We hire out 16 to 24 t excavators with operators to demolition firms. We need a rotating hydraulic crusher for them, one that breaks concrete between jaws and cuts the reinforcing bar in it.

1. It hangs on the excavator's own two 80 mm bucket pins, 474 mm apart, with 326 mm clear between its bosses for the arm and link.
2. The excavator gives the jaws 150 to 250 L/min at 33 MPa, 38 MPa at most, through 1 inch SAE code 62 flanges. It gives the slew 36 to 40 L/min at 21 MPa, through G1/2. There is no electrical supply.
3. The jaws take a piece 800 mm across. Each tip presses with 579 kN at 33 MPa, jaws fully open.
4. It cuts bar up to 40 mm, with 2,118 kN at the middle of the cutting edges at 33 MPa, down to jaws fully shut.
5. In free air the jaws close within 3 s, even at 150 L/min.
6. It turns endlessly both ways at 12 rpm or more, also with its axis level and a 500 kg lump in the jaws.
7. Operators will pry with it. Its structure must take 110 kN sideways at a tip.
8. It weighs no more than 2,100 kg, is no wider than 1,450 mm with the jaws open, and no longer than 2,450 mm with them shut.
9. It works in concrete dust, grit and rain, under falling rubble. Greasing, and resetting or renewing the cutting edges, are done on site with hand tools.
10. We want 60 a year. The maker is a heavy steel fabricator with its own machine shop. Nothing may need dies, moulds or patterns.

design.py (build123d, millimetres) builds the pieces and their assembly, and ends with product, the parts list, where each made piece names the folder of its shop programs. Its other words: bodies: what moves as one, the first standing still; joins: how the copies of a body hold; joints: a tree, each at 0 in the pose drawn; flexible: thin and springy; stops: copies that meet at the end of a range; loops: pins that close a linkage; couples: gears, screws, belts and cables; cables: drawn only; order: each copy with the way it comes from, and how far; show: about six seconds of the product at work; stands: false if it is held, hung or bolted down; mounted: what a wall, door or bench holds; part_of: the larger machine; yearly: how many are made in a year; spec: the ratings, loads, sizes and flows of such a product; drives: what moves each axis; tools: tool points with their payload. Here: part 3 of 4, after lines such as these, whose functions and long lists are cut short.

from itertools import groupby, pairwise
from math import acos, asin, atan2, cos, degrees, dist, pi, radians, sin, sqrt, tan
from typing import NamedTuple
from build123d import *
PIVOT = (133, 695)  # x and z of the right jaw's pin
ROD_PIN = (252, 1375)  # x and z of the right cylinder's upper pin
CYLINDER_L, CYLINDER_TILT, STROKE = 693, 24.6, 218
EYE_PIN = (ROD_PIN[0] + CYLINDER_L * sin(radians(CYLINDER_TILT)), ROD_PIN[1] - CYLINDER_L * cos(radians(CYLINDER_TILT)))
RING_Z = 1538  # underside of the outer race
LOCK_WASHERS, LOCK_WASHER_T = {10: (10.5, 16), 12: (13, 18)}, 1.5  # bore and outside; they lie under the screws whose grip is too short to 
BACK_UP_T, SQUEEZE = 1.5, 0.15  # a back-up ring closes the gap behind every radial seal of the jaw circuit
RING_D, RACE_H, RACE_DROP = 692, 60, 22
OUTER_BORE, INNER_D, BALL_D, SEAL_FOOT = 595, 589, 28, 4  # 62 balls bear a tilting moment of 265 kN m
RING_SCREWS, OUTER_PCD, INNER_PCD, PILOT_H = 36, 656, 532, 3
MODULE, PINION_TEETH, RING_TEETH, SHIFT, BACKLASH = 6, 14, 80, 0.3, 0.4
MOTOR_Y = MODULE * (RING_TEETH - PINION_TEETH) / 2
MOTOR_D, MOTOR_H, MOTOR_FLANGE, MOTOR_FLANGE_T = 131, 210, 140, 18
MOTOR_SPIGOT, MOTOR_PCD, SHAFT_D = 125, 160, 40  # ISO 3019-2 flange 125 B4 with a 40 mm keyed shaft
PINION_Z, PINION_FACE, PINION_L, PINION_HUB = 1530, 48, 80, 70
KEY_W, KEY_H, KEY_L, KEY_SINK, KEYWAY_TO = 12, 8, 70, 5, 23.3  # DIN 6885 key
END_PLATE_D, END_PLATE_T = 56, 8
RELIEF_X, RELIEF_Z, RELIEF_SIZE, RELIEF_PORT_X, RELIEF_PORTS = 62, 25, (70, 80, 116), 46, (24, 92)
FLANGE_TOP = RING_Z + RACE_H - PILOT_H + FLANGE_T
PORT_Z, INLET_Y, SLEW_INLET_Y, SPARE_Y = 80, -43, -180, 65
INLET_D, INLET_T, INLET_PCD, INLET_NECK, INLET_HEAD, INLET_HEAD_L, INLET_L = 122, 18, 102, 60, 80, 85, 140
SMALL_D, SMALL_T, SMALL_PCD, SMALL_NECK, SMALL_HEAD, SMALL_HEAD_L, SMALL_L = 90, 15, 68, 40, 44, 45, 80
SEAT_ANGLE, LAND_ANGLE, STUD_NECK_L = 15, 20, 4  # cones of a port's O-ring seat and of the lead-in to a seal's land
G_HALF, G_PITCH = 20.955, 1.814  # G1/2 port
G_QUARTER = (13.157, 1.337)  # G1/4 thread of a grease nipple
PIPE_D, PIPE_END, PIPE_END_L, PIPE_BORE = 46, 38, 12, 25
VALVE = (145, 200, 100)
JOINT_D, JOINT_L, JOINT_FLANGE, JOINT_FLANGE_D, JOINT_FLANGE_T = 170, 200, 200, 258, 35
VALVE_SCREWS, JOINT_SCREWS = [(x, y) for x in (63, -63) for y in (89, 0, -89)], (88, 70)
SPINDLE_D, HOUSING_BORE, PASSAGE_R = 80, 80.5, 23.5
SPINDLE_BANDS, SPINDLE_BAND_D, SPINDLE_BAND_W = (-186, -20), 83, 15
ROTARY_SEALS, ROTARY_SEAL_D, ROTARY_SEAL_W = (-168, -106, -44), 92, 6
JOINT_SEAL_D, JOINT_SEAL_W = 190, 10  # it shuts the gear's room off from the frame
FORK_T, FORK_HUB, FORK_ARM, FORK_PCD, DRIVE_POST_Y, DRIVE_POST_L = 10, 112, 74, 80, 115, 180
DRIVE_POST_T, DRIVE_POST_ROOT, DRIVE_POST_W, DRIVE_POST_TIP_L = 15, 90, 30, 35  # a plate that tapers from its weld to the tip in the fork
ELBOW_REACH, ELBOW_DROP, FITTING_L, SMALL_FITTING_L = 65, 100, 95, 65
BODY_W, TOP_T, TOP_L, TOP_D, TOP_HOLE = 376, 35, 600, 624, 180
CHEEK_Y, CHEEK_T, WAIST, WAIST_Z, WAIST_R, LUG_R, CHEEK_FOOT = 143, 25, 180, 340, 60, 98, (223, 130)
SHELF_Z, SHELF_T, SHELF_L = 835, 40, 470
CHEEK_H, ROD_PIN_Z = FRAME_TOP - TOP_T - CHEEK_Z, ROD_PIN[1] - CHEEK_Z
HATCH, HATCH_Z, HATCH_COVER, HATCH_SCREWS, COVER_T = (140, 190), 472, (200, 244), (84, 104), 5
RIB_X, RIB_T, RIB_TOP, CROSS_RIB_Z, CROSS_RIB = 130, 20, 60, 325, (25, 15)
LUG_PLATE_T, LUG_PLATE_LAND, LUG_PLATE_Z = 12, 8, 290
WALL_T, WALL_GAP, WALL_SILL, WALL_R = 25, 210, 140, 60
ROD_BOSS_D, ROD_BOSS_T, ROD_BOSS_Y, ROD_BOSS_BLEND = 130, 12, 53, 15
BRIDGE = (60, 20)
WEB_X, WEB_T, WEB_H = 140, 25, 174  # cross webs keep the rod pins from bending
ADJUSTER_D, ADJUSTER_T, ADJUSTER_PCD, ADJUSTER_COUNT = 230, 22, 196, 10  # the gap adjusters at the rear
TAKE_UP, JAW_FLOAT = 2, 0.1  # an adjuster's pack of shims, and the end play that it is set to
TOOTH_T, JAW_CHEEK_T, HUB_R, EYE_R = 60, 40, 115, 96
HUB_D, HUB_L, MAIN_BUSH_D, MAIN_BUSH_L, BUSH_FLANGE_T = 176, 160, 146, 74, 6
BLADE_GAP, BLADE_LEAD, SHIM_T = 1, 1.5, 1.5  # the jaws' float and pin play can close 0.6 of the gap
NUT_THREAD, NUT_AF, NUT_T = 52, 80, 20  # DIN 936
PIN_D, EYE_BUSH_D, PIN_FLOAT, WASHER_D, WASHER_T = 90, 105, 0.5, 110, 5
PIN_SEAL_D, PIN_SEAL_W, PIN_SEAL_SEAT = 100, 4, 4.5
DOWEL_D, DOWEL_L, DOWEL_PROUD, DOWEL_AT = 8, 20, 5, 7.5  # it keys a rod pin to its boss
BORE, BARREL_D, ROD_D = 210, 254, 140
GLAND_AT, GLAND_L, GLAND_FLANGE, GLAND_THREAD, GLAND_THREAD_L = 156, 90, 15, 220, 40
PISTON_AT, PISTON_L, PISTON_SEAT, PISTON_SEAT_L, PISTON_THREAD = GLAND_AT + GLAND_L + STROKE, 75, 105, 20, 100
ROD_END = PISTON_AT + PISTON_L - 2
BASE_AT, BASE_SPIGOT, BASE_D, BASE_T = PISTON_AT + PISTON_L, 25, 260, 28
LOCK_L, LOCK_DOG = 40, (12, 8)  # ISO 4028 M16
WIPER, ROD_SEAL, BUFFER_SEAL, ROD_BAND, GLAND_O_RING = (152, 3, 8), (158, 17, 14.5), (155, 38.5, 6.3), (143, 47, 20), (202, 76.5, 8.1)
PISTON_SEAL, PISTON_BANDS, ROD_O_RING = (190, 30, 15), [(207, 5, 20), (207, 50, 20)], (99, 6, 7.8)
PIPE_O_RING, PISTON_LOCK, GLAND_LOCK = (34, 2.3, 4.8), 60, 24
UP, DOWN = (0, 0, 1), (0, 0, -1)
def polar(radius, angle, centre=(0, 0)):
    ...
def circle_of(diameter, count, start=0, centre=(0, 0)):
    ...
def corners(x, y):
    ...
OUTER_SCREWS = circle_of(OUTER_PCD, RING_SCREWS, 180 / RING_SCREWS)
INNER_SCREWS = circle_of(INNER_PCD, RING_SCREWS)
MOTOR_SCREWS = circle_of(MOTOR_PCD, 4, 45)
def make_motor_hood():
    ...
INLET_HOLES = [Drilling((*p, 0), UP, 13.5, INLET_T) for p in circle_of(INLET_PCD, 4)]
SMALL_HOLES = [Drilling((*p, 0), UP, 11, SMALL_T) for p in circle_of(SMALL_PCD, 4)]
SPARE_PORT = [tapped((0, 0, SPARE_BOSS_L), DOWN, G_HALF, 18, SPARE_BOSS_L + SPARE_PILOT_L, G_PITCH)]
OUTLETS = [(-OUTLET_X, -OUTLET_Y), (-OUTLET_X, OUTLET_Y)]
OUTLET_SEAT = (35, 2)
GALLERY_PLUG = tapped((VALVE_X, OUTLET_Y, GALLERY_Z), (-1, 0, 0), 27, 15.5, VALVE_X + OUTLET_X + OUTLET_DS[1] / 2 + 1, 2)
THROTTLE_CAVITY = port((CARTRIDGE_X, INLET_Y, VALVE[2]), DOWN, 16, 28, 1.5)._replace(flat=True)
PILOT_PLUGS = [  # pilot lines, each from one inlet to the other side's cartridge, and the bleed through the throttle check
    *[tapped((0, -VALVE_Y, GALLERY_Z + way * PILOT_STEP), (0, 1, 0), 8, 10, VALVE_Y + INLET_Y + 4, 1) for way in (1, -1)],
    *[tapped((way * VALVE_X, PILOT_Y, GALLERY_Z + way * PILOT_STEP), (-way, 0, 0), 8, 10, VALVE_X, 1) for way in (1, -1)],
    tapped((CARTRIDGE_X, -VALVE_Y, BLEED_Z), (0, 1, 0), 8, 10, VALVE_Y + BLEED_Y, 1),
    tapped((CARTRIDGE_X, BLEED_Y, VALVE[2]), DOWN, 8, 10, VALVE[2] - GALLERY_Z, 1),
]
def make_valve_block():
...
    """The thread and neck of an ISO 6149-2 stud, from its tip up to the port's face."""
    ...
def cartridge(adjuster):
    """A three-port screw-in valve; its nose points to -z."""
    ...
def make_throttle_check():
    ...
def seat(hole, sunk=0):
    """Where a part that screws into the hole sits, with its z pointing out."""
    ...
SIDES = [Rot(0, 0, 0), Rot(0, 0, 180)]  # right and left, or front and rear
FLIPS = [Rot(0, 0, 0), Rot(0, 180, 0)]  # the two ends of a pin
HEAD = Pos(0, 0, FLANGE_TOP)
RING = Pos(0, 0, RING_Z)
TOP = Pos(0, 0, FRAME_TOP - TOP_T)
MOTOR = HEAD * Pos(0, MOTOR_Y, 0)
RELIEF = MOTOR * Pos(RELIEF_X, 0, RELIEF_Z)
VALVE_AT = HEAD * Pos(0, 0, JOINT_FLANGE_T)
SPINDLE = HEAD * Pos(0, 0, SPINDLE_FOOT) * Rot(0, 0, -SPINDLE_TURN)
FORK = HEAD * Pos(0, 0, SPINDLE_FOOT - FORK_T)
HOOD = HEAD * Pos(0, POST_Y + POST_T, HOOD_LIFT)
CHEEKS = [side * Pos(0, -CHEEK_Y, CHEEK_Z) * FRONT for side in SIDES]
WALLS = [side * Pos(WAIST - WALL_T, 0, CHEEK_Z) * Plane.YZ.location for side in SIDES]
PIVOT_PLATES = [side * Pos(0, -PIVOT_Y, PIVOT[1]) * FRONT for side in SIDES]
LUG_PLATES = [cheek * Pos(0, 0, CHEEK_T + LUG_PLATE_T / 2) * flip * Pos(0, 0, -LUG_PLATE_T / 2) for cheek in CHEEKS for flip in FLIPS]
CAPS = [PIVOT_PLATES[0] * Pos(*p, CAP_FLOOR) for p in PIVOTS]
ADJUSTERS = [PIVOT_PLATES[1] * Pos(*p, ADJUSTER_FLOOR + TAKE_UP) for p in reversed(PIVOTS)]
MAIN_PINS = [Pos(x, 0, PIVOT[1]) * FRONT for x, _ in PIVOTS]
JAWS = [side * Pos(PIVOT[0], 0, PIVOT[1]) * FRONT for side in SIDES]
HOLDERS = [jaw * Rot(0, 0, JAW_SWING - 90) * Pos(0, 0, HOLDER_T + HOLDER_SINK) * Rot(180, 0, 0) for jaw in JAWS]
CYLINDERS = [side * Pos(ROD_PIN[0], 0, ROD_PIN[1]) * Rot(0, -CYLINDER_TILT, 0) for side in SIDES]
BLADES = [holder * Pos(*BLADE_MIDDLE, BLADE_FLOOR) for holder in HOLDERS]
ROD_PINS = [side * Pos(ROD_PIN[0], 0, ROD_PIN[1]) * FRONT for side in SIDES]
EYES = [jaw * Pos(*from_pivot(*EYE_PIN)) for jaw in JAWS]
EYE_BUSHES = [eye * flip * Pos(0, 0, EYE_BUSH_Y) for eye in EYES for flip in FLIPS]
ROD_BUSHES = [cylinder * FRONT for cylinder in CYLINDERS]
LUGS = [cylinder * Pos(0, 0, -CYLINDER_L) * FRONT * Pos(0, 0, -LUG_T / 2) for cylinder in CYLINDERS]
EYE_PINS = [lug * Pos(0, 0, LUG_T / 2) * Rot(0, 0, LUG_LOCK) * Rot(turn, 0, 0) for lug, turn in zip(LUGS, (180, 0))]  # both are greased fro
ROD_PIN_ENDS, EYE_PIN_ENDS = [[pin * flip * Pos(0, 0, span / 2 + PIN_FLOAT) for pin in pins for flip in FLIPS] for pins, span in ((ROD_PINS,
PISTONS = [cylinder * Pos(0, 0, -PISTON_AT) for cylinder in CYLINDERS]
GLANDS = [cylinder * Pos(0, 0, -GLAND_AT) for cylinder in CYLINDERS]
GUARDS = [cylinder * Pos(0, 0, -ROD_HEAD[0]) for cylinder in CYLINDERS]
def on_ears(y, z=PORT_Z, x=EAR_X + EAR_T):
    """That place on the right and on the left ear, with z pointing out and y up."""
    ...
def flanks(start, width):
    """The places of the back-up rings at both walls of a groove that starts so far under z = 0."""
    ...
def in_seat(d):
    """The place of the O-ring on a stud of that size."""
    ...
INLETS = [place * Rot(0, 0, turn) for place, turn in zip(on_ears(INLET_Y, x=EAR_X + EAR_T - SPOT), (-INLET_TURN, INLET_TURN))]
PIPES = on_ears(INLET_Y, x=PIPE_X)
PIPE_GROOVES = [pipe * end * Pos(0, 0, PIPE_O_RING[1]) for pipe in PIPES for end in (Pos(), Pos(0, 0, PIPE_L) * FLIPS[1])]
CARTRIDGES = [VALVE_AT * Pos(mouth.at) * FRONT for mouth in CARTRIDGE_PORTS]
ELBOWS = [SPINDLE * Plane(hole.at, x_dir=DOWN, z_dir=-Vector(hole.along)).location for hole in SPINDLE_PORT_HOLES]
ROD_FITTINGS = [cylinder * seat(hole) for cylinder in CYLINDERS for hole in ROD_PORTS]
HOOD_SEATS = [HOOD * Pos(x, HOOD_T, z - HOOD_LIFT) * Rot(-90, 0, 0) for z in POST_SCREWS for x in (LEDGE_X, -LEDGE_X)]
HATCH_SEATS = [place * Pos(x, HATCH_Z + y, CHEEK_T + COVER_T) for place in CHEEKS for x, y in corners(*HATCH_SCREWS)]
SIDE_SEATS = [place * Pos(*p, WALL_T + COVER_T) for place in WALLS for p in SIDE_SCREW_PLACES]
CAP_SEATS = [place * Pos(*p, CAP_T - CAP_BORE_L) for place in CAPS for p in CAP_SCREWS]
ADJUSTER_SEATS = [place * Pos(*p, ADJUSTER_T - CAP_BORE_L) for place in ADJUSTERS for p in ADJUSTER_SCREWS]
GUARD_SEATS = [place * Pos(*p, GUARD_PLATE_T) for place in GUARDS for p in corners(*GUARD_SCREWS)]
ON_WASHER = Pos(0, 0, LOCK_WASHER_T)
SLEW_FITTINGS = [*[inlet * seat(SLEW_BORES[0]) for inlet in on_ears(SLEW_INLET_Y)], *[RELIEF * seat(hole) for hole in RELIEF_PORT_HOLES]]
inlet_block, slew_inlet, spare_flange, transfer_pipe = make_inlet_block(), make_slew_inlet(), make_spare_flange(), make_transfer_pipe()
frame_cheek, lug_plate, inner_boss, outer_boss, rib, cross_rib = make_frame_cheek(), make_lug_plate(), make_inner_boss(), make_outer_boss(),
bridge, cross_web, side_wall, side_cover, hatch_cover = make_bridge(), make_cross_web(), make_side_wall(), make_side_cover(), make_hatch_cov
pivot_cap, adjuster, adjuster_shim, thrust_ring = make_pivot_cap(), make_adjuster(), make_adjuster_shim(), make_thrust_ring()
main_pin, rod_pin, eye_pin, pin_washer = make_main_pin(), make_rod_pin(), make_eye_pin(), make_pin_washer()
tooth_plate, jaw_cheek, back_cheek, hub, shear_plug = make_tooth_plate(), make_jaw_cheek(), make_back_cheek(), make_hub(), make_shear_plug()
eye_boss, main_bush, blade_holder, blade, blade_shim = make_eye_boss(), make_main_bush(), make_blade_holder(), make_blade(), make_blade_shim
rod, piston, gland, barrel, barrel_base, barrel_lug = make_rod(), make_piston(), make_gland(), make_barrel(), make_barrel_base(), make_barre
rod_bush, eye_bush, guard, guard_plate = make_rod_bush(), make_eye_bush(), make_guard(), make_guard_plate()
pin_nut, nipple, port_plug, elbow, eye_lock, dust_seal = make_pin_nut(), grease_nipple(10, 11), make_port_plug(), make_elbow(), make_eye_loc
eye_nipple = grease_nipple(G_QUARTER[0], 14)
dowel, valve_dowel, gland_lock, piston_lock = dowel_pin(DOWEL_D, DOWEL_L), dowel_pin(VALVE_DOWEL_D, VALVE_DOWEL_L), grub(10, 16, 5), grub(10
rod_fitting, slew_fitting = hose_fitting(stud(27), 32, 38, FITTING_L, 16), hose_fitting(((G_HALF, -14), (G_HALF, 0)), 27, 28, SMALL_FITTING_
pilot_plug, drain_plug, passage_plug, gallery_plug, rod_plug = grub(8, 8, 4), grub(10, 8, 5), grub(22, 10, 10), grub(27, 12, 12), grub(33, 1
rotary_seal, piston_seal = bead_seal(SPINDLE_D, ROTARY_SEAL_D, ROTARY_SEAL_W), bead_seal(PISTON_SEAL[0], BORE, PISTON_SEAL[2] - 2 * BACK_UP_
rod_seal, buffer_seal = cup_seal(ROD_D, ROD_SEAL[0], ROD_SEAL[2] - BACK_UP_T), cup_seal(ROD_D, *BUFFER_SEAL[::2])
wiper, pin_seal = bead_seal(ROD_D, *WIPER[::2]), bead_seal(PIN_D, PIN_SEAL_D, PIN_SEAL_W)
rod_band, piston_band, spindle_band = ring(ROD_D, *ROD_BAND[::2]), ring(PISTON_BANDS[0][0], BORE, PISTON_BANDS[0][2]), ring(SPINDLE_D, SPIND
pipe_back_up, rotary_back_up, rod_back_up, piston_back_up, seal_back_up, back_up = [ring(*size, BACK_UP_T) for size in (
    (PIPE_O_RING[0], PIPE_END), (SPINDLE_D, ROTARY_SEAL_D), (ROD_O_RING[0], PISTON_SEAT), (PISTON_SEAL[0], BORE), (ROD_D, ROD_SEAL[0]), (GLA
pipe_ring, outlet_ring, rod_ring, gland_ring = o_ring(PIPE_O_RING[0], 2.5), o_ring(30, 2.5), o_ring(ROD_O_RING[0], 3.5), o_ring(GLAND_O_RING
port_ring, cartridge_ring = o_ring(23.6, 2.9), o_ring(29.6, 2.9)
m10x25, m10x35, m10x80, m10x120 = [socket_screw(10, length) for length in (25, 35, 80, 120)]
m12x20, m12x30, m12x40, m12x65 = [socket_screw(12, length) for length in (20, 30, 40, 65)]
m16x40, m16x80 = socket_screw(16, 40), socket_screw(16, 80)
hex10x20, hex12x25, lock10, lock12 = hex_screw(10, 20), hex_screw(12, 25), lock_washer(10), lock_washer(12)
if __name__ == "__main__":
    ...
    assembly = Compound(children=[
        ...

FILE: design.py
        HOOD * make_motor_hood(),  # Motor hood-1
        *[place * lock10 for place in HOOD_SEATS],  # Hood lock washer
        *[place * ON_WASHER * hex10x20 for place in HOOD_SEATS],  # Hood screw
        *[place * inlet_block for place in INLETS],  # Inlet block
        *[place * Pos(*hole.at[:2], INLET_T) * m12x40 for place in INLETS for hole in INLET_HOLES],  # Inlet screw
        *[place * slew_inlet for place in on_ears(SLEW_INLET_Y)],  # Slew inlet
        *[place * spare_flange for place in on_ears(SPARE_Y)],  # Spare flange
        *[on_ears(y)[k] * Pos(*hole.at[:2], SMALL_T) * m10x35 for k in (0, 1) for y in (SLEW_INLET_Y, SPARE_Y) for hole in SMALL_HOLES],  # Flange screw
        *[place * seat(SPARE_PORT[0]) * port_plug for place in on_ears(SPARE_Y)],  # Port plug
        *[place * transfer_pipe for place in PIPES],  # Transfer pipe
        *[place * Pos(0, 0, (PIPE_O_RING[2] - BACK_UP_T) / 2) * pipe_ring for place in PIPE_GROOVES],  # Pipe O-ring
        *[place * Pos(0, 0, PIPE_O_RING[2]) * pipe_back_up for place in PIPE_GROOVES],  # Pipe back-up
        VALVE_AT * make_valve_block(),  # Valve block-1
        *[VALVE_AT * Pos(*p, VALVE[2]) * m10x120 for p in VALVE_SCREWS],  # Valve screw
        CARTRIDGES[0] * cartridge(24),  # Counterbalance valve-1
        CARTRIDGES[1] * cartridge(4),  # Crossover check-1
        *[place * in_seat(33) * cartridge_ring for place in CARTRIDGES],  # Cartridge O-ring
        VALVE_AT * seat(THROTTLE_CAVITY) * make_throttle_check(),  # Throttle check-1
        VALVE_AT * seat(THROTTLE_CAVITY) * in_seat(16) * o_ring(13.3, 2.2),  # Throttle O-ring-1
        *[VALVE_AT * seat(hole) * pilot_plug for hole in PILOT_PLUGS],  # Pilot plug
        VALVE_AT * seat(GALLERY_PLUG) * gallery_plug,  # Gallery plug-1
        *[VALVE_AT * Pos(*p, OUTLET_SEAT[1] / 2) * outlet_ring for p in OUTLETS],  # Outlet O-ring
        HEAD * make_joint_housing(),  # Joint housing-1
        *[VALVE_AT * Pos(*p) * m12x65 for p in corners(*JOINT_SCREWS)],  # Housing screw
        *[HEAD * seat(hole, hole.depth) * valve_dowel for hole in HOUSING_DOWEL_HOLES],  # Valve dowel
        HEAD * seat(HOUSING_PLUGS[0], 2) * grub(30, 12, 17),  # Housing plug-1
        HEAD * seat(HOUSING_PLUGS[1], 2) * gallery_plug,  # Gallery plug-2
        *[HEAD * Pos(0, 0, z + ROTARY_SEAL_W / 2) * rotary_seal for z in ROTARY_SEALS],  # Rotary seal
        *[HEAD * Pos(0, 0, z) * rotary_back_up for middle in ROTARY_SEALS for z in (middle + ROTARY_SEAL_W / 2 + BACK_UP_T, middle - ROTARY_SEAL_W / 2)],  # Rotary back-up
        *[HEAD * Pos(0, 0, z + SPINDLE_BAND_W / 2) * spindle_band for z in SPINDLE_BANDS],  # Spindle band
        SPINDLE * make_spindle(),  # Spindle-1
        *[SPINDLE * seat(hole, 1) * passage_plug for hole in SPINDLE_PLUGS],  # Passage plug
        SPINDLE * Pos(0, 0, SPINDLE_L) * make_hanger_plate(),  # Hanger plate-1
        *[SPINDLE * Pos(0, 0, SPINDLE_L) * seat(hole) * m10x25 for hole in HANGER_HOLES],  # Hanger screw
        FORK * make_drive_fork(),  # Drive fork-1
        *[FORK * Pos(*p) * FLIPS[1] * m10x25 for p in circle_of(FORK_PCD, 4)],  # Fork screw
        *[place * elbow for place in ELBOWS],  # Elbow
        *[place * in_seat(27) * port_ring for place in ELBOWS],  # Elbow O-ring
        *[place * slew_fitting for place in SLEW_FITTINGS],  # Slew fitting
        MOTOR * make_motor_case(),  # Motor case-1
        MOTOR * make_motor_shaft(),  # Motor shaft-1
        *[MOTOR * Pos(*p, MOTOR_FLANGE_T) * m12x40 for p in MOTOR_SCREWS],  # Motor screw
        RELIEF * make_relief_valve(),  # Relief valve-1
        *[MOTOR * seat(hole, -RELIEF_SIZE[0]) * m10x80 for hole in RELIEF_MOUNTS],  # Relief screw
        MOTOR * Pos(SHAFT_D / 2 - KEY_SINK, 0, KEY_Z) * make_key(),  # Key-1
        Pos(0, MOTOR_Y, PINION_Z) * make_pinion(),  # Pinion-1

        Pos(0, MOTOR_Y, PINION_Z - END_PLATE_T) * make_end_plate(),  # End plate-1
        Pos(0, MOTOR_Y, PINION_Z - END_PLATE_T) * FLIPS[1] * make_end_screw(),  # End screw-1
        RING * make_outer_race(),  # Outer race-1
        RING * make_inner_race(),  # Inner race-1
        RING * make_upper_seal(),  # Upper seal-1
        RING * make_lower_seal(),  # Lower seal-1
        *[RING * seat(hole) * nipple for hole in RING_NIPPLES],  # Ring nipple
        *[RING * Pos(*p) * FLIPS[1] * m16x80 for p in OUTER_SCREWS],  # Outer screw
        *[RING * Pos(*p, RACE_H - RACE_DROP) * m16x80 for p in INNER_SCREWS],  # Inner screw
        TOP * make_top_plate(),  # Top plate-1
        *[TOP * seat(hole) * drain_plug for hole in DRAIN_HOLES],  # Drain plug
        TOP * Pos(0, 0, TOP_T) * bead_seal(JOINT_D, JOINT_SEAL_D, JOINT_SEAL_W),  # Joint seal-1
        TOP * Pos(0, DRIVE_POST_Y + DRIVE_POST_T / 2, -DRIVE_POST_L) * Rot(90, 0, 0) * make_drive_post(),  # Drive post-1
        *[place * frame_cheek for place in CHEEKS],  # Frame cheek
        *[place * lug_plate for place in LUG_PLATES],  # Lug plate
        *[place * Pos(0, 0, z) * inner_boss for place in ROD_PINS for z in (ROD_BOSS_Y, -CHEEK_Y)],  # Inner boss
        *[place * Pos(x, ROD_PIN_Z, CHEEK_T + LUG_PLATE_T) * outer_boss for place in CHEEKS for x in (ROD_PIN[0], -ROD_PIN[0])],  # Outer boss
        *[TOP * side * Pos(ROD_PIN[0], 0, -BRIDGE[1] / 2) * bridge for side in SIDES],  # Bridge
        *[side * Pos(WEB_X, 0, WEB_Z) * Plane.YZ.location * cross_web for side in SIDES],  # Cross web
        *[place * Pos(x + RIB_T / 2, 0, CHEEK_T) * Rot(0, -90, 0) * rib for place in CHEEKS for x in (RIB_X, -RIB_X)],  # Rib
        *[place * Pos(0, CROSS_RIB_Z, CHEEK_T + CROSS_RIB[0] / 2) * Rot(90, 0, 0) * cross_rib for place in CHEEKS],  # Cross rib
        *[place * Pos(0, HATCH_Z, CHEEK_T) * hatch_cover for place in CHEEKS],  # Hatch cover
        *[place * lock12 for place in HATCH_SEATS],  # Hatch lock washer
        *[place * ON_WASHER * hex12x25 for place in HATCH_SEATS],  # Hatch screw
        *[place * side_wall for place in WALLS],  # Side wall
        *[place * Pos(0, 0, WALL_T) * side_cover for place in WALLS],  # Side cover
        *[place * lock12 for place in SIDE_SEATS],  # Side lock washer
        *[place * ON_WASHER * hex12x25 for place in SIDE_SEATS],  # Side screw
        Pos(0, 0, SHELF_Z) * make_shelf(),  # Shelf-1
        PIVOT_PLATES[0] * make_pivot_plate(),  # Pivot plate-1
        PIVOT_PLATES[1] * make_rear_pivot_plate(),  # Rear pivot plate-1
        *[place * flip * Pos(0, 0, -MAIN_HEAD) * thrust_ring for place in MAIN_PINS for flip in FLIPS],  # Thrust ring
        *[place * pivot_cap for place in CAPS],  # Pivot cap
        *[place * lock12 for place in CAP_SEATS],  # Cap lock washer
        *[place * ON_WASHER * m12x20 for place in CAP_SEATS],  # Cap screw
        *[place * Pos(0, 0, -TAKE_UP) * adjuster_shim for place in ADJUSTERS],  # Adjuster shim
        *[place * adjuster for place in ADJUSTERS],  # Adjuster
        *[place * lock12 for place in ADJUSTER_SEATS],  # Adjuster lock washer
        *[place * ON_WASHER * m12x30 for place in ADJUSTER_SEATS],  # Adjuster screw
        *[place * main_pin for place in MAIN_PINS],  # Main pin
        *[place * seat(hole) * nipple for hole in MAIN_PIN_GREASE[:2] for place in MAIN_PINS],  # Pin nipple
        *[place * rod_pin for place in ROD_PINS],  # Rod pin
        *[place * seat(DOWEL_HOLE, DOWEL_L - DOWEL_PROUD) * dowel for place in ROD_PINS],  # Rod pin dowel
        *[place * pin_washer for place in ROD_PIN_ENDS],  # Rod pin washer
        *[place * Pos(0, 0, WASHER_T) * pin_nut for place in ROD_PIN_ENDS],  # Rod pin nut
        *[place * Pos(0, 0, -TOOTH_T / 2) * tooth_plate for place in JAWS],  # Tooth plate
        *[place * Pos(0, 0, TOOTH_T / 2) * jaw_cheek for place in JAWS],  # Jaw cheek
        *[place * FLIPS[1] * Pos(0, 0, TOOTH_T / 2) * back_cheek for place in JAWS],  # Back cheek
        *[place * hub for place in JAWS],  # Hub
        *[place * Pos(*p) * shear_plug for place in JAWS for p in PLUG_PLACES],  # Shear plug
        *[place * flip * Pos(0, 0, TOOTH_T / 2 + JAW_CHEEK_T) * eye_boss for place in EYES for flip in FLIPS],  # Eye boss
        *[place * eye_bush for place in EYE_BUSHES],  # Eye bush
        *[place * flip * Pos(0, 0, EYE_BUSH_L / 2 - PIN_SEAL_SEAT + PIN_SEAL_W) * pin_seal for place in EYE_BUSHES for flip in FLIPS],  # Eye pin seal
        *[place * flip * Pos(0, 0, HUB_L / 2) * main_bush for place in JAWS for flip in FLIPS],  # Main bush
        *[place * flip * Pos(0, 0, HUB_L / 2) * dust_seal for place in JAWS for flip in FLIPS],  # Dust seal
        *[place * blade_holder for place in HOLDERS],  # Blade holder
        *[place * blade_shim for place in BLADES],  # Blade shim
        *[place * Pos(0, 0, SHIM_T) * blade for place in BLADES],  # Blade
        *[place * seat(hole, hole.depth) * m16x40 for place in HOLDERS for hole in HOLDER_HOLES[3:]],  # Blade screw
        *[place * eye_pin for place in EYE_PINS],  # Eye pin
        *[place * seat(EYE_PIN_GREASE) * eye_nipple for place in EYE_PINS],  # Eye pin nipple
        *[place * pin_washer for place in EYE_PIN_ENDS],  # Eye pin washer
        *[place * Pos(0, 0, WASHER_T) * pin_nut for place in EYE_PIN_ENDS],  # Eye pin nut
        *[place * rod for place in CYLINDERS],  # Rod
        *[place * rod_bush for place in ROD_BUSHES],  # Rod bush
        *[place * flip * Pos(0, 0, ROD_BUSH_L / 2 - PIN_SEAL_SEAT + PIN_SEAL_W) * pin_seal for place in ROD_BUSHES for flip in FLIPS],  # Rod pin seal
        *[place * seat(ROD_PLUG) * rod_plug for place in CYLINDERS],  # Rod plug
        *[place * seat(ROD_NIPPLE) * nipple for place in CYLINDERS],  # Rod nipple
        *[place * rod_fitting for place in ROD_FITTINGS],  # Rod fitting
        *[place * in_seat(27) * port_ring for place in ROD_FITTINGS],  # Fitting O-ring
        *[place * Pos(0, 0, -ROD_O_RING[1] - ROD_O_RING[2] / 2) * rod_ring for place in PISTONS],  # Rod O-ring
        *[place * flank * rod_back_up for place in PISTONS for flank in flanks(*ROD_O_RING[1:])],  # Rod back-up
        *[place * piston for place in PISTONS],  # Piston
        *[place * seat(PISTON_HOLES[1], PISTON_WALL - 25) * piston_lock for place in PISTONS],  # Piston lock
        *[place * Pos(0, 0, -PISTON_SEAL[1] - BACK_UP_T) * piston_seal for place in PISTONS],  # Piston seal
        *[place * flank * piston_back_up for place in PISTONS for flank in flanks(*PISTON_SEAL[1:])],  # Piston back-up
        *[place * Pos(0, 0, -start) * piston_band for place in PISTONS for _, start, _ in PISTON_BANDS],  # Piston band
        *[place * guard for place in GUARDS],  # Guard
        *[place * guard_plate for place in GUARDS],  # Guard plate
        *[place * lock12 for place in GUARD_SEATS],  # Guard lock washer
        *[place * ON_WASHER * hex12x25 for place in GUARD_SEATS],  # Guard screw
        *[place * gland for place in GLANDS],  # Gland
        *[place * Pos(0, 0, -WIPER[1]) * wiper for place in GLANDS],  # Wiper
        *[place * Pos(0, 0, -ROD_SEAL[1]) * seal_back_up for place in GLANDS],  # Seal back-up
        *[place * Pos(0, 0, -ROD_SEAL[1] - BACK_UP_T) * rod_seal for place in GLANDS],  # Rod seal
        *[place * Pos(0, 0, -BUFFER_SEAL[1]) * buffer_seal for place in GLANDS],  # Buffer seal
        *[place * Pos(0, 0, -ROD_BAND[1]) * rod_band for place in GLANDS],  # Rod band
        *[place * Pos(0, 0, -GLAND_O_RING[1] - (GLAND_O_RING[2] + BACK_UP_T) / 2) * gland_ring for place in GLANDS],  # Gland O-ring
        *[place * Pos(0, 0, -GLAND_O_RING[1]) * back_up for place in GLANDS],  # Back-up ring
        *[place * Pos(0, 0, -GLAND_FLANGE) * seat(GLAND_LOCK_HOLE, MOUTH_WALL - 16) * gland_lock for place in GLANDS],  # Gland lock
        *[place * Pos(0, 0, -GLAND_FLANGE) * barrel for place in GLANDS],  # Barrel
        *[place * Pos(0, 0, -BASE_AT) * barrel_base for place in CYLINDERS],  # Barrel base
        *[place * barrel_lug for place in LUGS],  # Barrel lug
        *[place * seat(LUG_HOLES[1], LUG_WALL - LOCK_L + LOCK_DOG[1]) * eye_lock for place in LUGS],  # Eye pin lock
    ])


# ================================================================ product
BODY_PAINT, JAW_PAINT, FITTING_PAINT = "#dcdce4 paint", "#6f707a paint", "#5d5e6c paint"
S355, S235, WEAR, C45, CRMO, CASE = "structural steel S355", "mild steel S235", "wear steel 450 HB", "steel C45", "alloy steel 42CrMo4", "case-hardening steel 16MnCr5"
HANDS = [("right", 1), ("left", -1)]
RING_NAME = f"ball slewing bearing {RING_D} x {MODULE * (RING_TEETH - 1)} x {RACE_H + RACE_DROP}, {BALL_D} mm balls, inner teeth m{MODULE} z{RING_TEETH}"


def made(material, finish, *names, **more):
    return {name: {"folder": name.lower().replace(" ", "_"), "material": material, "finish": finish, **more} for name in names}


def bought(what, *names, **more):
    return {name: {"bought": what, **more} for name in names}


def thread(male, d, pitch, start, end):
    return {"male": male, "d": d, "pitch": pitch, "from": [0, 0, start], "to": [0, 0, end]}


def screws_in(what, d, pitch, length, *names, finish="zinc steel"):
    return bought(what, *names, material="steel", finish=finish, threads=[thread(True, d, pitch, 0, -length)])


def studs_in(what, d, pitch, *names):
    return bought(what, *names, material="steel", finish="zinc steel", threads=[thread(True, d, pitch, -STUD_NECK_L, stud(d)[0][1])])


def taps(holes):
    return [{"male": False, "d": h.d, "pitch": h.pitch, "from": list(h.at), "to": list(Vector(h.at) + Vector(h.along) * h.thread)} for h in holes]


def seal(what, *names, material="TPU", finish="#2a62b8 plastic"):
    return bought(what, *names, material=material, finish=finish)


def lock_washers(d, *names):
    bore, outside = LOCK_WASHERS[d]
    return bought(f"serrated conical locking washer M{d}, {bore}x{outside}x{LOCK_WASHER_T}", *names, material="spring steel", finish="zinc steel")


def back_ups(inside, outside, *names):
    return bought(f"split back-up ring {inside}x{outside}x{BACK_UP_T}", *names, material="acetal (POM)", finish="white plastic", flexible=True)


def share(name, count, k=0):
    """The k-th lot of so many copies."""
    return [f"{name}-{k * count + n + 1}" for n in range(count)]


def shares(k, *names):
    """The k-th side's copies; a name comes with its count if that is more than one."""
    return [copy for name in names for copy in share(*(name if isinstance(name, tuple) else (name, 1)), k)]


def heading(place, way=UP):
    return [round(v, 4) for v in (place * Pos(*way)).position - place.position]


def put(copies, way=None, travel=None, **more):
    copies = [copies] if isinstance(copies, str) else copies
    return {"put": copies, **({"from": list(way), "travel": travel} if way else {}), **more}


def group(name, *steps):
    return {"group": name, "steps": list(steps)}


def welds(copy, *others):
    return [[copy, other, "weld"] for other in others]


def with_seal(copy, o_ring, place):
    """A fitting or cartridge gets its O-ring before it is screwed in."""
    return group(copy, put(copy), put(o_ring, heading(place, DOWN), 100))


def locked(cover, count, k, way, travel):
    """The k-th lot of a cover's lock washers, then their screws."""
    return [put(share(f"{cover} {part}", count, k), way, travel) for part in ("lock washer", "screw")]


def head_steps():
    """The head is welded, then bored and spot faced."""
    ears = [group(f"ear {k + 1}", put(ear), put(outer, (way, 0, 0), 40), put([*inner, f"Ledge-{k + 1}"], (-way, 0, 0), 40), put(f"Post-{k + 1}", (-way, 0, 0), 40))
            for k, ((_, way), (ear, outer, inner)) in enumerate(zip(HANDS, EAR_PIECES))]
    return [*ears, group("head", put("Head flange-1"), put("@ear 1", UP, 50), put("@ear 2", UP, 50),
                         *[put(share("Gusset", 2, k), (way, 0, 0), 150) for k, (_, way) in enumerate(HANDS)])]


def frame_steps():
    """The cheeks go on last, so that the seams between them are welded in the open."""
    cheeks = [group(f"cheek {k + 1}", put(f"Frame cheek-{k + 1}"), put(share("Lug plate", 2, k), heading(place), 40),
                    put(shares(k, ("Outer boss", 2), ("Rib", 2)), heading(place), 40), put(f"Cross rib-{k + 1}", heading(place), 80))
              for k, place in enumerate(CHEEKS)]
    top = group("top", put("Top plate-1"), put(["Drive post-1", *share("Cross web", 2)], DOWN, 40), put(share("Inner boss", 4), DOWN, 200), put(share("Bridge", 2), DOWN, 200))
    return [*cheeks, top, put("Shelf-1"), put(["Pivot plate-1", "Rear pivot plate-1"], DOWN, 40), put(share("Side wall", 2), UP, 40), put("@top", UP, 220),
            *[put(f"@cheek {k + 1}", heading(place), 200) for k, place in enumerate(CHEEKS)], put(share("Drain plug", 4), DOWN, 15), put("Joint seal-1", UP, 20)]


def jaw_steps(k):
    n, front, back = k + 1, heading(JAWS[k]), heading(JAWS[k], DOWN)
    ends = [(2 * k + 1, front), (2 * k + 2, back)]
    return [
        *[group(f"eye bush {m}", put(f"Eye bush-{m}"), *[put(copy, heading(EYE_BUSHES[m - 1], way), 10) for copy, way in zip(share("Eye pin seal", 2, m - 1), (UP, DOWN))]) for m, _ in ends],
        group(f"jaw {n}", put(f"Tooth plate-{n}"), put(f"Blade holder-{n}", front, 80), put(f"Jaw cheek-{n}", front, 60), put(f"Back cheek-{n}", back, 60),
              put(shares(k, "Hub", ("Shear plug", 2)), front, 170),
              *[put(f"{name}{m}", way, travel) for name, travel in (("Eye boss-", 30), ("@eye bush ", 70), ("Main bush-", 90), ("Dust seal-", 20)) for m, way in ends],
              put(f"Thrust ring-{2 * n}", (0, -1, 0), 20),  # the front ring rides in its dust seal, on grease
              put(f"Blade shim-{n}", back, 130), put(f"Blade-{n}", back, 130), put(share("Blade screw", 3, k), front, 70)),
        put(f"@jaw {n}", path=[[0, THRUST_SINK + 0.25, 0], [500 * v for v in heading(CYLINDERS[k], DOWN)]]),
        group(f"main pin {n}", put(f"Main pin-{n}"), put(f"Thrust ring-{2 * n - 1}", (0, -1, 0), 300)), put(f"@main pin {n}", (0, 1, 0), 550),
        put(f"Eye pin-{n}", heading(EYE_PINS[k]), 480), put(f"Eye pin lock-{n}", heading(LUGS[k] * seat(LUG_HOLES[1])), 100),
        *nut_steps("Eye pin", k, EYE_PINS[k]), put(f"Eye pin nipple-{n}", heading(EYE_PINS[k]), 40),
    ]


def cylinder_steps(k):
    n, up, down, out, inward, side = k + 1, *[heading(CYLINDERS[k], way) for way in (UP, DOWN, (1, 0, 0), (-1, 0, 0), (0, -1, 0))]
    fittings, seals, bands = share("Rod fitting", 2, k), share("Rod pin seal", 2, k), share("Piston band", 2, k)
    return [
        group(f"barrel {n}", put(f"Barrel-{n}"), put(f"Barrel base-{n}", down, 40), put(f"Barrel lug-{n}", down, 40)),
        group(f"gland {n}", put(f"Gland-{n}"), put(f"Rod band-{n}", in_place="wound"), put(f"Buffer seal-{n}", up, 55), put(f"Rod seal-{n}", up, 40), put(f"Wiper-{n}", up, 20),
              put(shares(k, "Seal back-up", "Back-up ring"), in_place="wound"), put(f"Gland O-ring-{n}", down, 20)),
        group(f"piston {n}", put(f"Piston-{n}"), put(f"Piston seal-{n}", up, 55), put(share("Piston back-up", 2, k), in_place="wound")),
        group(f"guard {n}", put(f"Guard-{n}"), put(f"Guard plate-{n}", up, 30)),
        *[with_seal(*lot) for lot in zip(fittings, share("Fitting O-ring", 2, k), ROD_FITTINGS[2 * k:])],
        group(f"cylinder {n}", put(f"Rod-{n}"), put(f"Rod bush-{n}", side, 150), *[put(copy, heading(ROD_BUSHES[k], way), 10) for copy, way in zip(seals, (UP, DOWN))],
              put(f"Rod plug-{n}", down, 30), put(f"@gland {n}", down, 400), put(f"Rod O-ring-{n}", down, 80), put(share("Rod back-up", 2, k), in_place="wound"),
              put(f"@piston {n}", down, 90), put(f"Piston lock-{n}", out, 70), put(bands, in_place="wound"), put(f"@barrel {n}", down, 400), put(f"Gland lock-{n}", out, 30),
              put(f"@guard {n}", up, 560), *locked("Guard", 4, k, up, 200), put(f"Rod nipple-{n}", out, 70), *[put(f"@{copy}", inward, 100) for copy in fittings]),
        put(f"@cylinder {n}", (HANDS[k][1], 0, 0), 500),
        group(f"rod pin {n}", put(f"Rod pin-{n}"), put(f"Rod pin dowel-{n}", heading(ROD_PINS[k], (1, 0, 0)), 25)),
        put(f"@rod pin {n}", heading(ROD_PINS[k]), 600), *nut_steps("Rod pin", k, ROD_PINS[k]),
    ]


def nut_steps(pin, k, place):
    return [put(copy, heading(place, way), 40) for part in ("washer", "nut") for copy, way in zip(share(f"{pin} {part}", 2, k), (UP, DOWN))]


def oil_steps():
    cartridges = ["Counterbalance valve-1", "Crossover check-1"]
    return [
        group("housing", put("Joint housing-1"), *[put(plug, heading(seat(hole)), 60) for plug, hole in zip(("Housing plug-1", "Gallery plug-2"), HOUSING_PLUGS)],
              put("Rotary seal-2", DOWN, 110), put("Rotary seal-1", DOWN, 50), put("Rotary seal-3", UP, 110),
              put(shares(0, ("Rotary back-up", 6), ("Spindle band", 2)), in_place="wound"), put("Spindle-1", DOWN, 230),
              put(share("Passage plug", 4), DOWN, 20), put("Hanger plate-1", UP, 40), put(share("Hanger screw", 4), UP, 50), put(share("Valve dowel", 2), UP, 30)),
        *[with_seal(*lot) for lot in zip(cartridges, share("Cartridge O-ring", 2), CARTRIDGES)], with_seal("Throttle check-1", "Throttle O-ring-1", VALVE_AT),
        group("valve", put("Valve block-1"), *[put(f"@{copy}", (0, -1, 0), 100) for copy in cartridges], put("@Throttle check-1", UP, 50),
              *[put(f"Pilot plug-{k + 1}", heading(seat(hole)), 60) for k, hole in enumerate(PILOT_PLUGS)], put("Gallery plug-1", (1, 0, 0), 30),
              put(share("Outlet O-ring", 2), DOWN, 10)),
        group("motor", put(["Motor case-1", "Motor shaft-1"]), put("Key-1", (1, 0, 0), 70), put("Pinion-1", DOWN, 100), put("End plate-1", DOWN, 20), put("End screw-1", DOWN, 40),
              put("Relief valve-1", (1, 0, 0), 30), put(share("Relief screw", 2), (1, 0, 0), 100), put(share("Slew fitting", 2, 1), (0, -1, 0), 60)),
        put("@housing", UP, 720), put(share("Housing screw", 4), UP, 450), put("@valve", UP, 480), put(share("Valve screw", len(VALVE_SCREWS)), UP, 480),
        put("@motor", UP, 620), put(share("Motor screw", 4), UP, 520),
        *[step for k, (_, way) in enumerate(HANDS) for step in (
            group(f"pipe {k + 1}", put(f"Transfer pipe-{k + 1}"), put(f"Pipe O-ring-{2 * k + 1}", (-way, 0, 0), 15), put(f"Pipe O-ring-{2 * k + 2}", (way, 0, 0), 15),
                  put(share("Pipe back-up", 2, k), in_place="wound")),
            put(f"@pipe {k + 1}", (way, 0, 0), 320), put(shares(k, "Inlet block", "Slew inlet", "Spare flange"), (way, 0, 0), 200),
            put(shares(k, ("Inlet screw", 4), ("Flange screw", 8), "Port plug"), (way, 0, 0), 200), put(f"Slew fitting-{k + 1}", path=[[-way * 20, 0, 0], [0, -250, 0]]))],
    ]


def hose_end(body, place, way, leaving=True):
    """Where a hose leaves or enters a fitting."""
    return [body, [round(v, 1) for v in (place * Pos(*way)).position], heading(place, UP if leaving else DOWN)]


def cylinder_hose(k, line, lanes):
    """From an elbow of the turning joint, once round inside the frame, to the rod; lanes are its y, and its slope towards y, at the loop's four places."""
    hand, way = HANDS[k]
    loop = [["frame", [way * LOOP_R * x, way * y, LOOP_Z + LOOP_R * z], [way * z, way * slope, -x]] for (x, z), (y, slope) in zip([polar(1, angle) for angle in LOOP_ANGLES], lanes)]
    start = hose_end("frame", ELBOWS[2 * line + k] * Pos(0, 0, ELBOW_REACH) * Rot(0, 90, 0), (0, 0, ELBOW_DROP))
    return {"d": 32, "finish": "black rubber", "through": [start, *loop, hose_end(f"{hand} rod", ROD_FITTINGS[2 * k + line], (0, 0, FITTING_L), False)]}


def motor_hose(inlet, port, *way_points):
    ends = [hose_end("head", SLEW_FITTINGS[k], (0, 0, SMALL_FITTING_L), leaving) for k, leaving in ((inlet, True), (port, False))]
    return {"d": 22, "finish": "black rubber", "through": [ends[0], *[["head", [x, y, FLANGE_TOP + z], list(way)] for (x, y, z), way in way_points], ends[1]]}


def jaw_corner(length):
    """The angle at the pivot between the rod pin and the eye pin, when the cylinder is that long."""
    a, b = dist(PIVOT, ROD_PIN), dist(PIVOT, EYE_PIN)
    return degrees(acos((a * a + b * b - length * length) / (2 * a * b)))


def rod_corner(length):
    """The angle at the rod pin between the pivot and the eye pin."""
    a, b = dist(PIVOT, ROD_PIN), dist(PIVOT, EYE_PIN)
    return degrees(acos((a * a + length * length - b * b) / (2 * a * length)))


ROD_SWING = round(rod_corner(CYLINDER_L) - rod_corner(CYLINDER_L + STROKE) + 0.005, 2)
LOOP_R, LOOP_Z, LOOP_ANGLES = 138, 1034, (0, -90, 180, 100)  # for compact spiral hose DN19, 42 MPa, which bends to an inside radius of 120
LOOP_LANES = [((-82, -0.1), (-108, -0.1), (-108, 0.1), (-68, 0.35)), ((48, -0.05), (40, -0.1), (4, -0.05), (14, 0.2))]  # the closing and the opening hose
EAR_PIECES = [("Ear-1", share("Keeper boss", 2), share("Ear boss", 2, 1)), ("Left ear-1", share("Ear boss", 2), share("Ear boss", 2, 2))]  # with its outer and inner bosses
CYLINDER_FORCE = pi / 4 * BORE**2  # N for each MPa
WORKING_MPA, MOST_MPA, TIP_FORCE = 33, 38, 579000
PRY_FORCE = 110000  # an estimate of what a 20 t carrier's arm puts on a tip

product = {
    "name": "Rotating demolition crusher, 16 to 24 t",
    "yearly": 60,
    "pieces": {
        **made(S355, BODY_PAINT, "Head flange", "Ear", "Left ear", "Ear boss", "Keeper boss", "Gusset", "Ledge", "Post"),
        **made(S355, BODY_PAINT, "Top plate", "Inner boss", "Outer boss", "Bridge", "Rib", "Cross rib", "Drive post"),
        **made(WEAR, BODY_PAINT, "Frame cheek", "Lug plate", "Side wall", "Cross web", "Shelf", "Pivot plate", "Rear pivot plate"),
        **made(S235, BODY_PAINT, "Roof", "Motor hood", "Hatch cover", "Side cover"),
        **made(C45, FITTING_PAINT, "Inlet block", "Slew inlet", "Spare flange", "Transfer pipe"),
        **made(C45, "#b4b01c paint", "Valve block"),
        **made(CRMO, "#1cb4c8 paint", "Joint housing", "Spindle"),  # from bar that is quenched and tempered to 28 HRC
        **made("phosphor bronze", "bronze", "Hanger plate", "Thrust ring"),
        **made(S355, "zinc steel", "Drive fork", "End plate"),
        **made(S355, "zinc steel", "Rod pin washer", "Eye pin washer", folder="pin_washer"),
        **made(CASE, "steel", "Pinion", "Main bush", "Rod bush", "Eye bush"),
        **made(C45, "blackened steel", "Pivot cap", "Adjuster"),
        **made(CRMO, "steel", "Main pin", "Rod pin", "Eye pin"),  # from bar that is quenched and tempered to 34 HRC
        **made(WEAR, JAW_PAINT, "Tooth plate", "Jaw cheek", "Back cheek", "Blade holder", "Barrel lug", "Hub"),
        **made(S355, JAW_PAINT, "Shear plug", "Eye boss", "Barrel base"),
        **made(CRMO, "steel", "Blade"),
        **made("stainless steel 304", "stainless steel", "Blade shim", "Adjuster shim"),
        **made(CRMO, "#7c7e8a steel", "Rod", threads=[thread(True, PISTON_THREAD, 3, -PISTON_AT - PISTON_SEAT_L - 6, -ROD_END)]),
        **made(C45, "steel", "Piston", threads=[thread(False, PISTON_THREAD, 3, -PISTON_SEAT_L - 2, -PISTON_L)]),
        **made(C45, JAW_PAINT, "Gland", threads=[thread(True, GLAND_THREAD, 3, -GLAND_FLANGE - 6, -GLAND_FLANGE - GLAND_THREAD_L)]),
        **made(S355, JAW_PAINT, "Barrel", threads=[thread(False, GLAND_THREAD, 3, 0, -MOUTH_L)]),  # E355 cylinder tube, which welds without hardening
        **made(S235, "#f2b705 paint", "Guard", "Guard plate"),
        **bought(RING_NAME, "Outer race", material="steel", finish="#8b8f9c steel", grams=37700, threads=taps(RING_NIPPLES)),
        **bought(RING_NAME, "Inner race", material="steel", finish="#8b8f9c steel", grams=39000),
        **seal("slewing ring lip seal, upper", "Upper seal", material="rubber NBR", finish="black rubber"),
        **seal("slewing ring lip seal, lower", "Lower seal", material="rubber NBR", finish="black rubber"),
        **bought("orbital hydraulic motor 400 cm3, 21 MPa", "Motor case", material="cast iron", finish="#089c10 paint", grams=19500, threads=taps(RELIEF_MOUNTS)),
        **bought("orbital hydraulic motor 400 cm3, 21 MPa", "Motor shaft", material="steel", finish="steel", grams=3400, threads=taps([SHAFT_TAP])),
        **bought("twin cross-port relief valve 21 MPa, G1/2", "Relief valve", material="steel", finish=FITTING_PAINT, grams=4200, threads=taps(RELIEF_PORT_HOLES)),
        **bought("parallel key DIN 6885 A 12x8x70", "Key", material="steel", finish="steel"),
        **studs_in("counterbalance cartridge valve M33x2, 42 MPa, with pilot restrictor", 33, 2, "Counterbalance valve"),
        **studs_in("pilot-to-close check cartridge valve M33x2, 42 MPa", 33, 2, "Crossover check"),
        **studs_in("throttle check cartridge valve M16x1.5, 42 MPa", 16, 1.5, "Throttle check"),
        # DIN 906 plugs have a taper thread of 1 in 16, which wedges in the tapped hole; they are set with thread sealant.
        **screws_in("screw plug DIN 906 M8x1", 8, 1, 8, "Pilot plug"),
        **screws_in("screw plug DIN 906 M10x1", 10, 1, 8, "Drain plug"),
        **screws_in("screw plug DIN 906 M22x1.5", 22, 1.5, 10, "Passage plug"),
        **screws_in("screw plug DIN 906 M27x2", 27, 2, 12, "Gallery plug"),
        **screws_in("screw plug DIN 906 M30x1.5", 30, 1.5, 12, "Housing plug"),
        **screws_in("screw plug DIN 906 M33x2", 33, 2, 16, "Rod plug", "Access plug"),
        **screws_in("hexagon screw plug G1/2", G_HALF, G_PITCH, 14, "Port plug"),
        **studs_in("90 degree hose fitting DN19, M27x2 stud ISO 6149-2", 27, 2, "Elbow"),
        **studs_in("straight hose fitting DN19, M27x2 stud ISO 6149-2", 27, 2, "Rod fitting"),
        **screws_in("straight hose fitting DN12, G1/2 stud", G_HALF, G_PITCH, 14, "Slew fitting"),
        **screws_in("grease nipple DIN 71412 A M10x1", 10, 1, 6, "Ring nipple", "Gear nipple", "Pin nipple", "Rod nipple"),
        **screws_in("grease nipple DIN 71412 A G1/4", *G_QUARTER, 6, "Eye pin nipple"),
        **screws_in("set screw with dog point ISO 4028 M16x40", 16, 2, LOCK_L - LOCK_DOG[1], "Eye pin lock", finish="blackened steel"),
        **bought("thin hexagon nut DIN 936 M52x2", "Rod pin nut", "Eye pin nut", material="steel", finish="#7c7e8a steel", threads=[thread(False, NUT_THREAD, 2, 0, NUT_T)]),

        **seal("rotary seal 80x92x6", "Rotary seal"),
        **seal("steel-cased dust seal 170x190x10", "Joint seal"),
        **seal("steel-cased pin dust seal 90x100x4", "Rod pin seal", "Eye pin seal"),
        **seal("V-ring for a 160 mm shaft", "Dust seal", material="rubber NBR", finish="black rubber"),
        **seal("wiper seal 140x152x8", "Wiper"),
        **seal("rod seal 140x158x13", "Rod seal"),
        **seal("buffer seal 140x155x6.3", "Buffer seal"),
        **seal("piston seal 210x190x12", "Piston seal"),
        **{name: {"bought": f"fabric guide band {width}x1.5, cut from the roll", "material": "phenolic laminate", "finish": "#6b4a2b plastic", "flexible": True}
           for name, width in (("Rod band", ROD_BAND[2]), ("Piston band", PISTON_BANDS[0][2]), ("Spindle band", SPINDLE_BAND_W))},
        **back_ups(PIPE_O_RING[0], PIPE_END, "Pipe back-up"),
        **back_ups(SPINDLE_D, ROTARY_SEAL_D, "Rotary back-up"),
        **back_ups(ROD_O_RING[0], PISTON_SEAT, "Rod back-up"),
        **back_ups(ROD_D, ROD_SEAL[0], "Seal back-up"),
        **back_ups(PISTON_SEAL[0], BORE, "Piston back-up"),
        **back_ups(GLAND_O_RING[0], BORE, "Back-up ring"),
        # The O-rings are of 90 Shore A.
        **bought("ORING 13.3x2.2", "Throttle O-ring", material="rubber NBR"),
        **bought("ORING 23.6x2.9", "Elbow O-ring", "Fitting O-ring", material="rubber NBR"),
        **bought("ORING 29.6x2.9", "Cartridge O-ring", material="rubber NBR"),
        **bought("ORING 30x2.5", "Outlet O-ring", material="rubber NBR"),
        **bought("ORING 34x2.5", "Pipe O-ring", material="rubber NBR"),
        **bought("ORING 99x3.5", "Rod O-ring", material="rubber NBR"),
        **bought("ORING 202x5", "Gland O-ring", material="rubber NBR"),
        # All screws are class 10.9 or better; they, the set screws and the nuts are set with thread locker.
        **bought("ISO4762 M10x25", "Hanger screw", "Fork screw"),
        **bought("ISO4762 M10x35", "Flange screw"),
        **bought("ISO4762 M10x80", "Relief screw"),
        **bought("ISO4762 M10x120", "Valve screw"),
        **bought("ISO4762 M12x20", "Cap screw"),
        **bought("ISO4762 M12x30", "Adjuster screw"),
        **bought("ISO4762 M12x40", "Inlet screw", "Motor screw"),
        **bought("ISO4762 M12x65", "Housing screw"),
        **bought("ISO4762 M16x40", "Blade screw"),
        **bought("ISO4762 M16x80", "Outer screw", "Inner screw"),
        **bought("ISO4017 M10x20", "Roof screw", "Hood screw"),
        **bought("ISO4017 M12x25", "Hatch screw", "Side screw", "Guard screw"),
        **lock_washers(10, "Roof lock washer", "Hood lock washer"),
        **lock_washers(12, "Hatch lock washer", "Side lock washer", "Guard lock washer", "Cap lock washer", "Adjuster lock washer"),
        **bought("ISO2338 8x20", "Rod pin dowel"),
        **bought("ISO2338 12x24", "Valve dowel"),
        **bought("ISO4026 M10x16", "Gland lock"),
        **bought("ISO10642 M10x25", "End screw"),
        **bought("ISO4026 M10x25", "Piston lock"),
    },
    "bodies": {
        "head": ["Head flange-1"],
        "pinion": shares(0, "Motor shaft", "Key", "Pinion", "End plate", "End screw"),
        "frame": shares(
            0, "Inner race", "Lower seal", ("Inner screw", RING_SCREWS), "Top plate", ("Drain plug", 4), "Joint seal", "Drive post", "Shelf", "Spindle", ("Passage plug", 4),
            "Hanger plate", ("Hanger screw", 4), "Drive fork", ("Fork screw", 4), ("Elbow", 4), ("Elbow O-ring", 4), ("Frame cheek", 2), ("Lug plate", 4), ("Inner boss", 4),
            ("Outer boss", 4), ("Bridge", 2), ("Cross web", 2), ("Rib", 4), ("Cross rib", 2), ("Hatch cover", 2), ("Hatch screw", 8), ("Side wall", 2), ("Side cover", 2),
            ("Side screw", 8), "Pivot plate", "Rear pivot plate", ("Thrust ring", 4), ("Pivot cap", 2), ("Cap screw", 12), ("Adjuster shim", 2), ("Adjuster", 2),
            ("Adjuster screw", 2 * ADJUSTER_COUNT), ("Main pin", 2), ("Pin nipple", 4), ("Rod pin", 2), ("Rod pin dowel", 2), ("Rod pin washer", 4), ("Rod pin nut", 4),
            ("Hatch lock washer", 8), ("Side lock washer", 8), ("Cap lock washer", 12), ("Adjuster lock washer", 2 * ADJUSTER_COUNT)),
        **{f"{hand} {body}": shares(k, *names) for k, (hand, _) in enumerate(HANDS) for body, names in {
            "jaw": ["Tooth plate", "Jaw cheek", "Back cheek", "Hub", ("Shear plug", 2), ("Eye boss", 2), ("Eye bush", 2), ("Eye pin seal", 4), ("Main bush", 2), ("Dust seal", 2),
                    "Blade holder", "Blade shim", "Blade", ("Blade screw", 3)],
            "rod": ["Rod", "Rod bush", ("Rod pin seal", 2), "Rod plug", "Rod nipple", ("Rod fitting", 2), ("Fitting O-ring", 2), "Rod O-ring", ("Rod back-up", 2), "Piston",
                    "Piston lock", "Piston seal", ("Piston back-up", 2), ("Piston band", 2), "Guard", "Guard plate", ("Guard lock washer", 4), ("Guard screw", 4)],
            "barrel": ["Barrel", "Barrel base", "Barrel lug", "Gland", "Wiper", "Rod seal", "Seal back-up", "Buffer seal", "Rod band", "Gland O-ring", "Back-up ring", "Gland lock",
                       "Eye pin", "Eye pin lock", "Eye pin nipple", ("Eye pin washer", 2), ("Eye pin nut", 2)],
        }.items()},
    },
    # MAG fillets of 0.7 x the thinner plate, dressed flush where a cover lies on a post or ledge. The seams at the shelf, which carry the cylinders' whole pull,
    # and those of the barrels' bases go right through; their toes are ground and they are tested by ultrasound. The plates' bevels are left out
    "joins": [
        *welds("Head flange-1", *shares(0, "Ear", "Left ear", ("Gusset", 4), ("Post", 2))),
        *welds("Top plate-1", *shares(0, ("Frame cheek", 2), ("Lug plate", 4), ("Rib", 4), ("Bridge", 2), ("Cross web", 2), ("Inner boss", 4), "Drive post")),
        *welds("Shelf-1", *shares(0, ("Frame cheek", 2), "Pivot plate", "Rear pivot plate", ("Side wall", 2), ("Rib", 4))),
        *[[plate, other, "weld"] for name in ("Outer boss", "Rib") for plate, other in zip(share("Lug plate", 4), share(name, 4))],
        *[[dowel, "Joint housing-1", "press"] for dowel in share("Valve dowel", 2)],
        ["Joint seal-1", "Top plate-1", "press"],
        *[join for k, n in ((0, 1), (1, 2)) for join in (
            *welds(EAR_PIECES[k][0], *EAR_PIECES[k][1], *EAR_PIECES[k][2], *shares(k, ("Gusset", 2), "Ledge", "Post")),
            *welds(f"Frame cheek-{n}", f"Inner boss-{2 * k + 1}", f"Inner boss-{4 - 2 * k}", *shares(k, ("Lug plate", 2), ("Rib", 2), "Cross rib"), *shares(0, ("Side wall", 2), ("Cross web", 2))),
            *[join for plate in ("Cross web", "Side wall", "Bridge") for join in welds(f"{plate}-{n}", *share("Inner boss", 2, k))],
            *welds(f"Side wall-{n}", f"Cross web-{n}"),
            *welds(f"Ledge-{n}", f"Post-{n}"),
            *welds(f"Cross rib-{n}", *share("Rib", 2, k)),
            *welds(f"Tooth plate-{n}", *shares(k, "Jaw cheek", "Back cheek", "Blade holder")),
            *welds(f"Jaw cheek-{n}", *shares(k, "Hub", ("Shear plug", 2)), share("Eye boss", 2, k)[0]),
            *welds(f"Back cheek-{n}", *shares(k, "Hub", ("Shear plug", 2)), share("Eye boss", 2, k)[1]),
            *welds(f"Barrel base-{n}", f"Barrel-{n}", f"Barrel lug-{n}"),
            *welds(f"Guard-{n}", f"Guard plate-{n}"),
            *[[bush, f"Hub-{n}", "press"] for bush in share("Main bush", 2, k)],
            *[[dust, bush, "press"] for dust, bush in zip(share("Dust seal", 2, k), share("Main bush", 2, k))],
            *[[bush, cheek, "press"] for bush, cheek in zip(share("Eye bush", 2, k), shares(k, "Jaw cheek", "Back cheek"))],
            *[[dust, f"Rod bush-{n}", "press"] for dust in share("Rod pin seal", 2, k)],
            [f"Rod pin dowel-{n}", f"Rod pin-{n}", "press"],
            [f"Rod bush-{n}", f"Rod-{n}", "press"])],
        *[[dust, f"Eye bush-{k + 1}", "press"] for k in range(4) for dust in share("Eye pin seal", 2, k)],
    ],
    "joints": [
        {"name": "slew", "type": "hinge", "on": "head", "moves": "frame", "at": [0, 0, RING_Z + RACEWAY_Z], "axis": [0, 0, 1]},
        {"name": "pinion", "type": "hinge", "on": "head", "moves": "pinion", "at": [0, MOTOR_Y, FLANGE_TOP], "axis": [0, 0, 1]},
        *[joint for k, (hand, way) in enumerate(HANDS) for joint in (
            {"name": f"{hand} jaw", "type": "hinge", "on": "frame", "moves": f"{hand} jaw", "at": [way * PIVOT[0], 0, PIVOT[1]], "axis": [0, way, 0], "range": [0, round(jaw_corner(CYLINDER_L + STROKE) - jaw_corner(CYLINDER_L) + 0.005, 2)]},
            {"name": f"{hand} rod", "type": "hinge", "on": "frame", "moves": f"{hand} rod", "at": [way * ROD_PIN[0], 0, ROD_PIN[1]], "axis": [0, way, 0], "range": [0, ROD_SWING]},
            {"name": f"{hand} stroke", "type": "slide", "on": f"{hand} rod", "moves": f"{hand} barrel", "at": list(PISTONS[k].position),
             "axis": heading(CYLINDERS[k], DOWN), "range": [0, STROKE]})],
    ],
    "loops": [{"between": [f"{hand} barrel", f"{hand} jaw"], "at": [way * EYE_PIN[0], 0, EYE_PIN[1]], "axis": [0, 1, 0]} for hand, way in HANDS],
    "stops": [{"joint": f"{hand} stroke", "at": at, "between": shares(k, "Piston", end)} for k, (hand, _) in enumerate(HANDS) for at, end in ((0, "Barrel base"), (STROKE, "Gland"))],
    "couples": [{"follows": "pinion", "drive": "slew", "ratio": RING_TEETH / PINION_TEETH, "between": ["Pinion-1", "Inner race-1"]}],
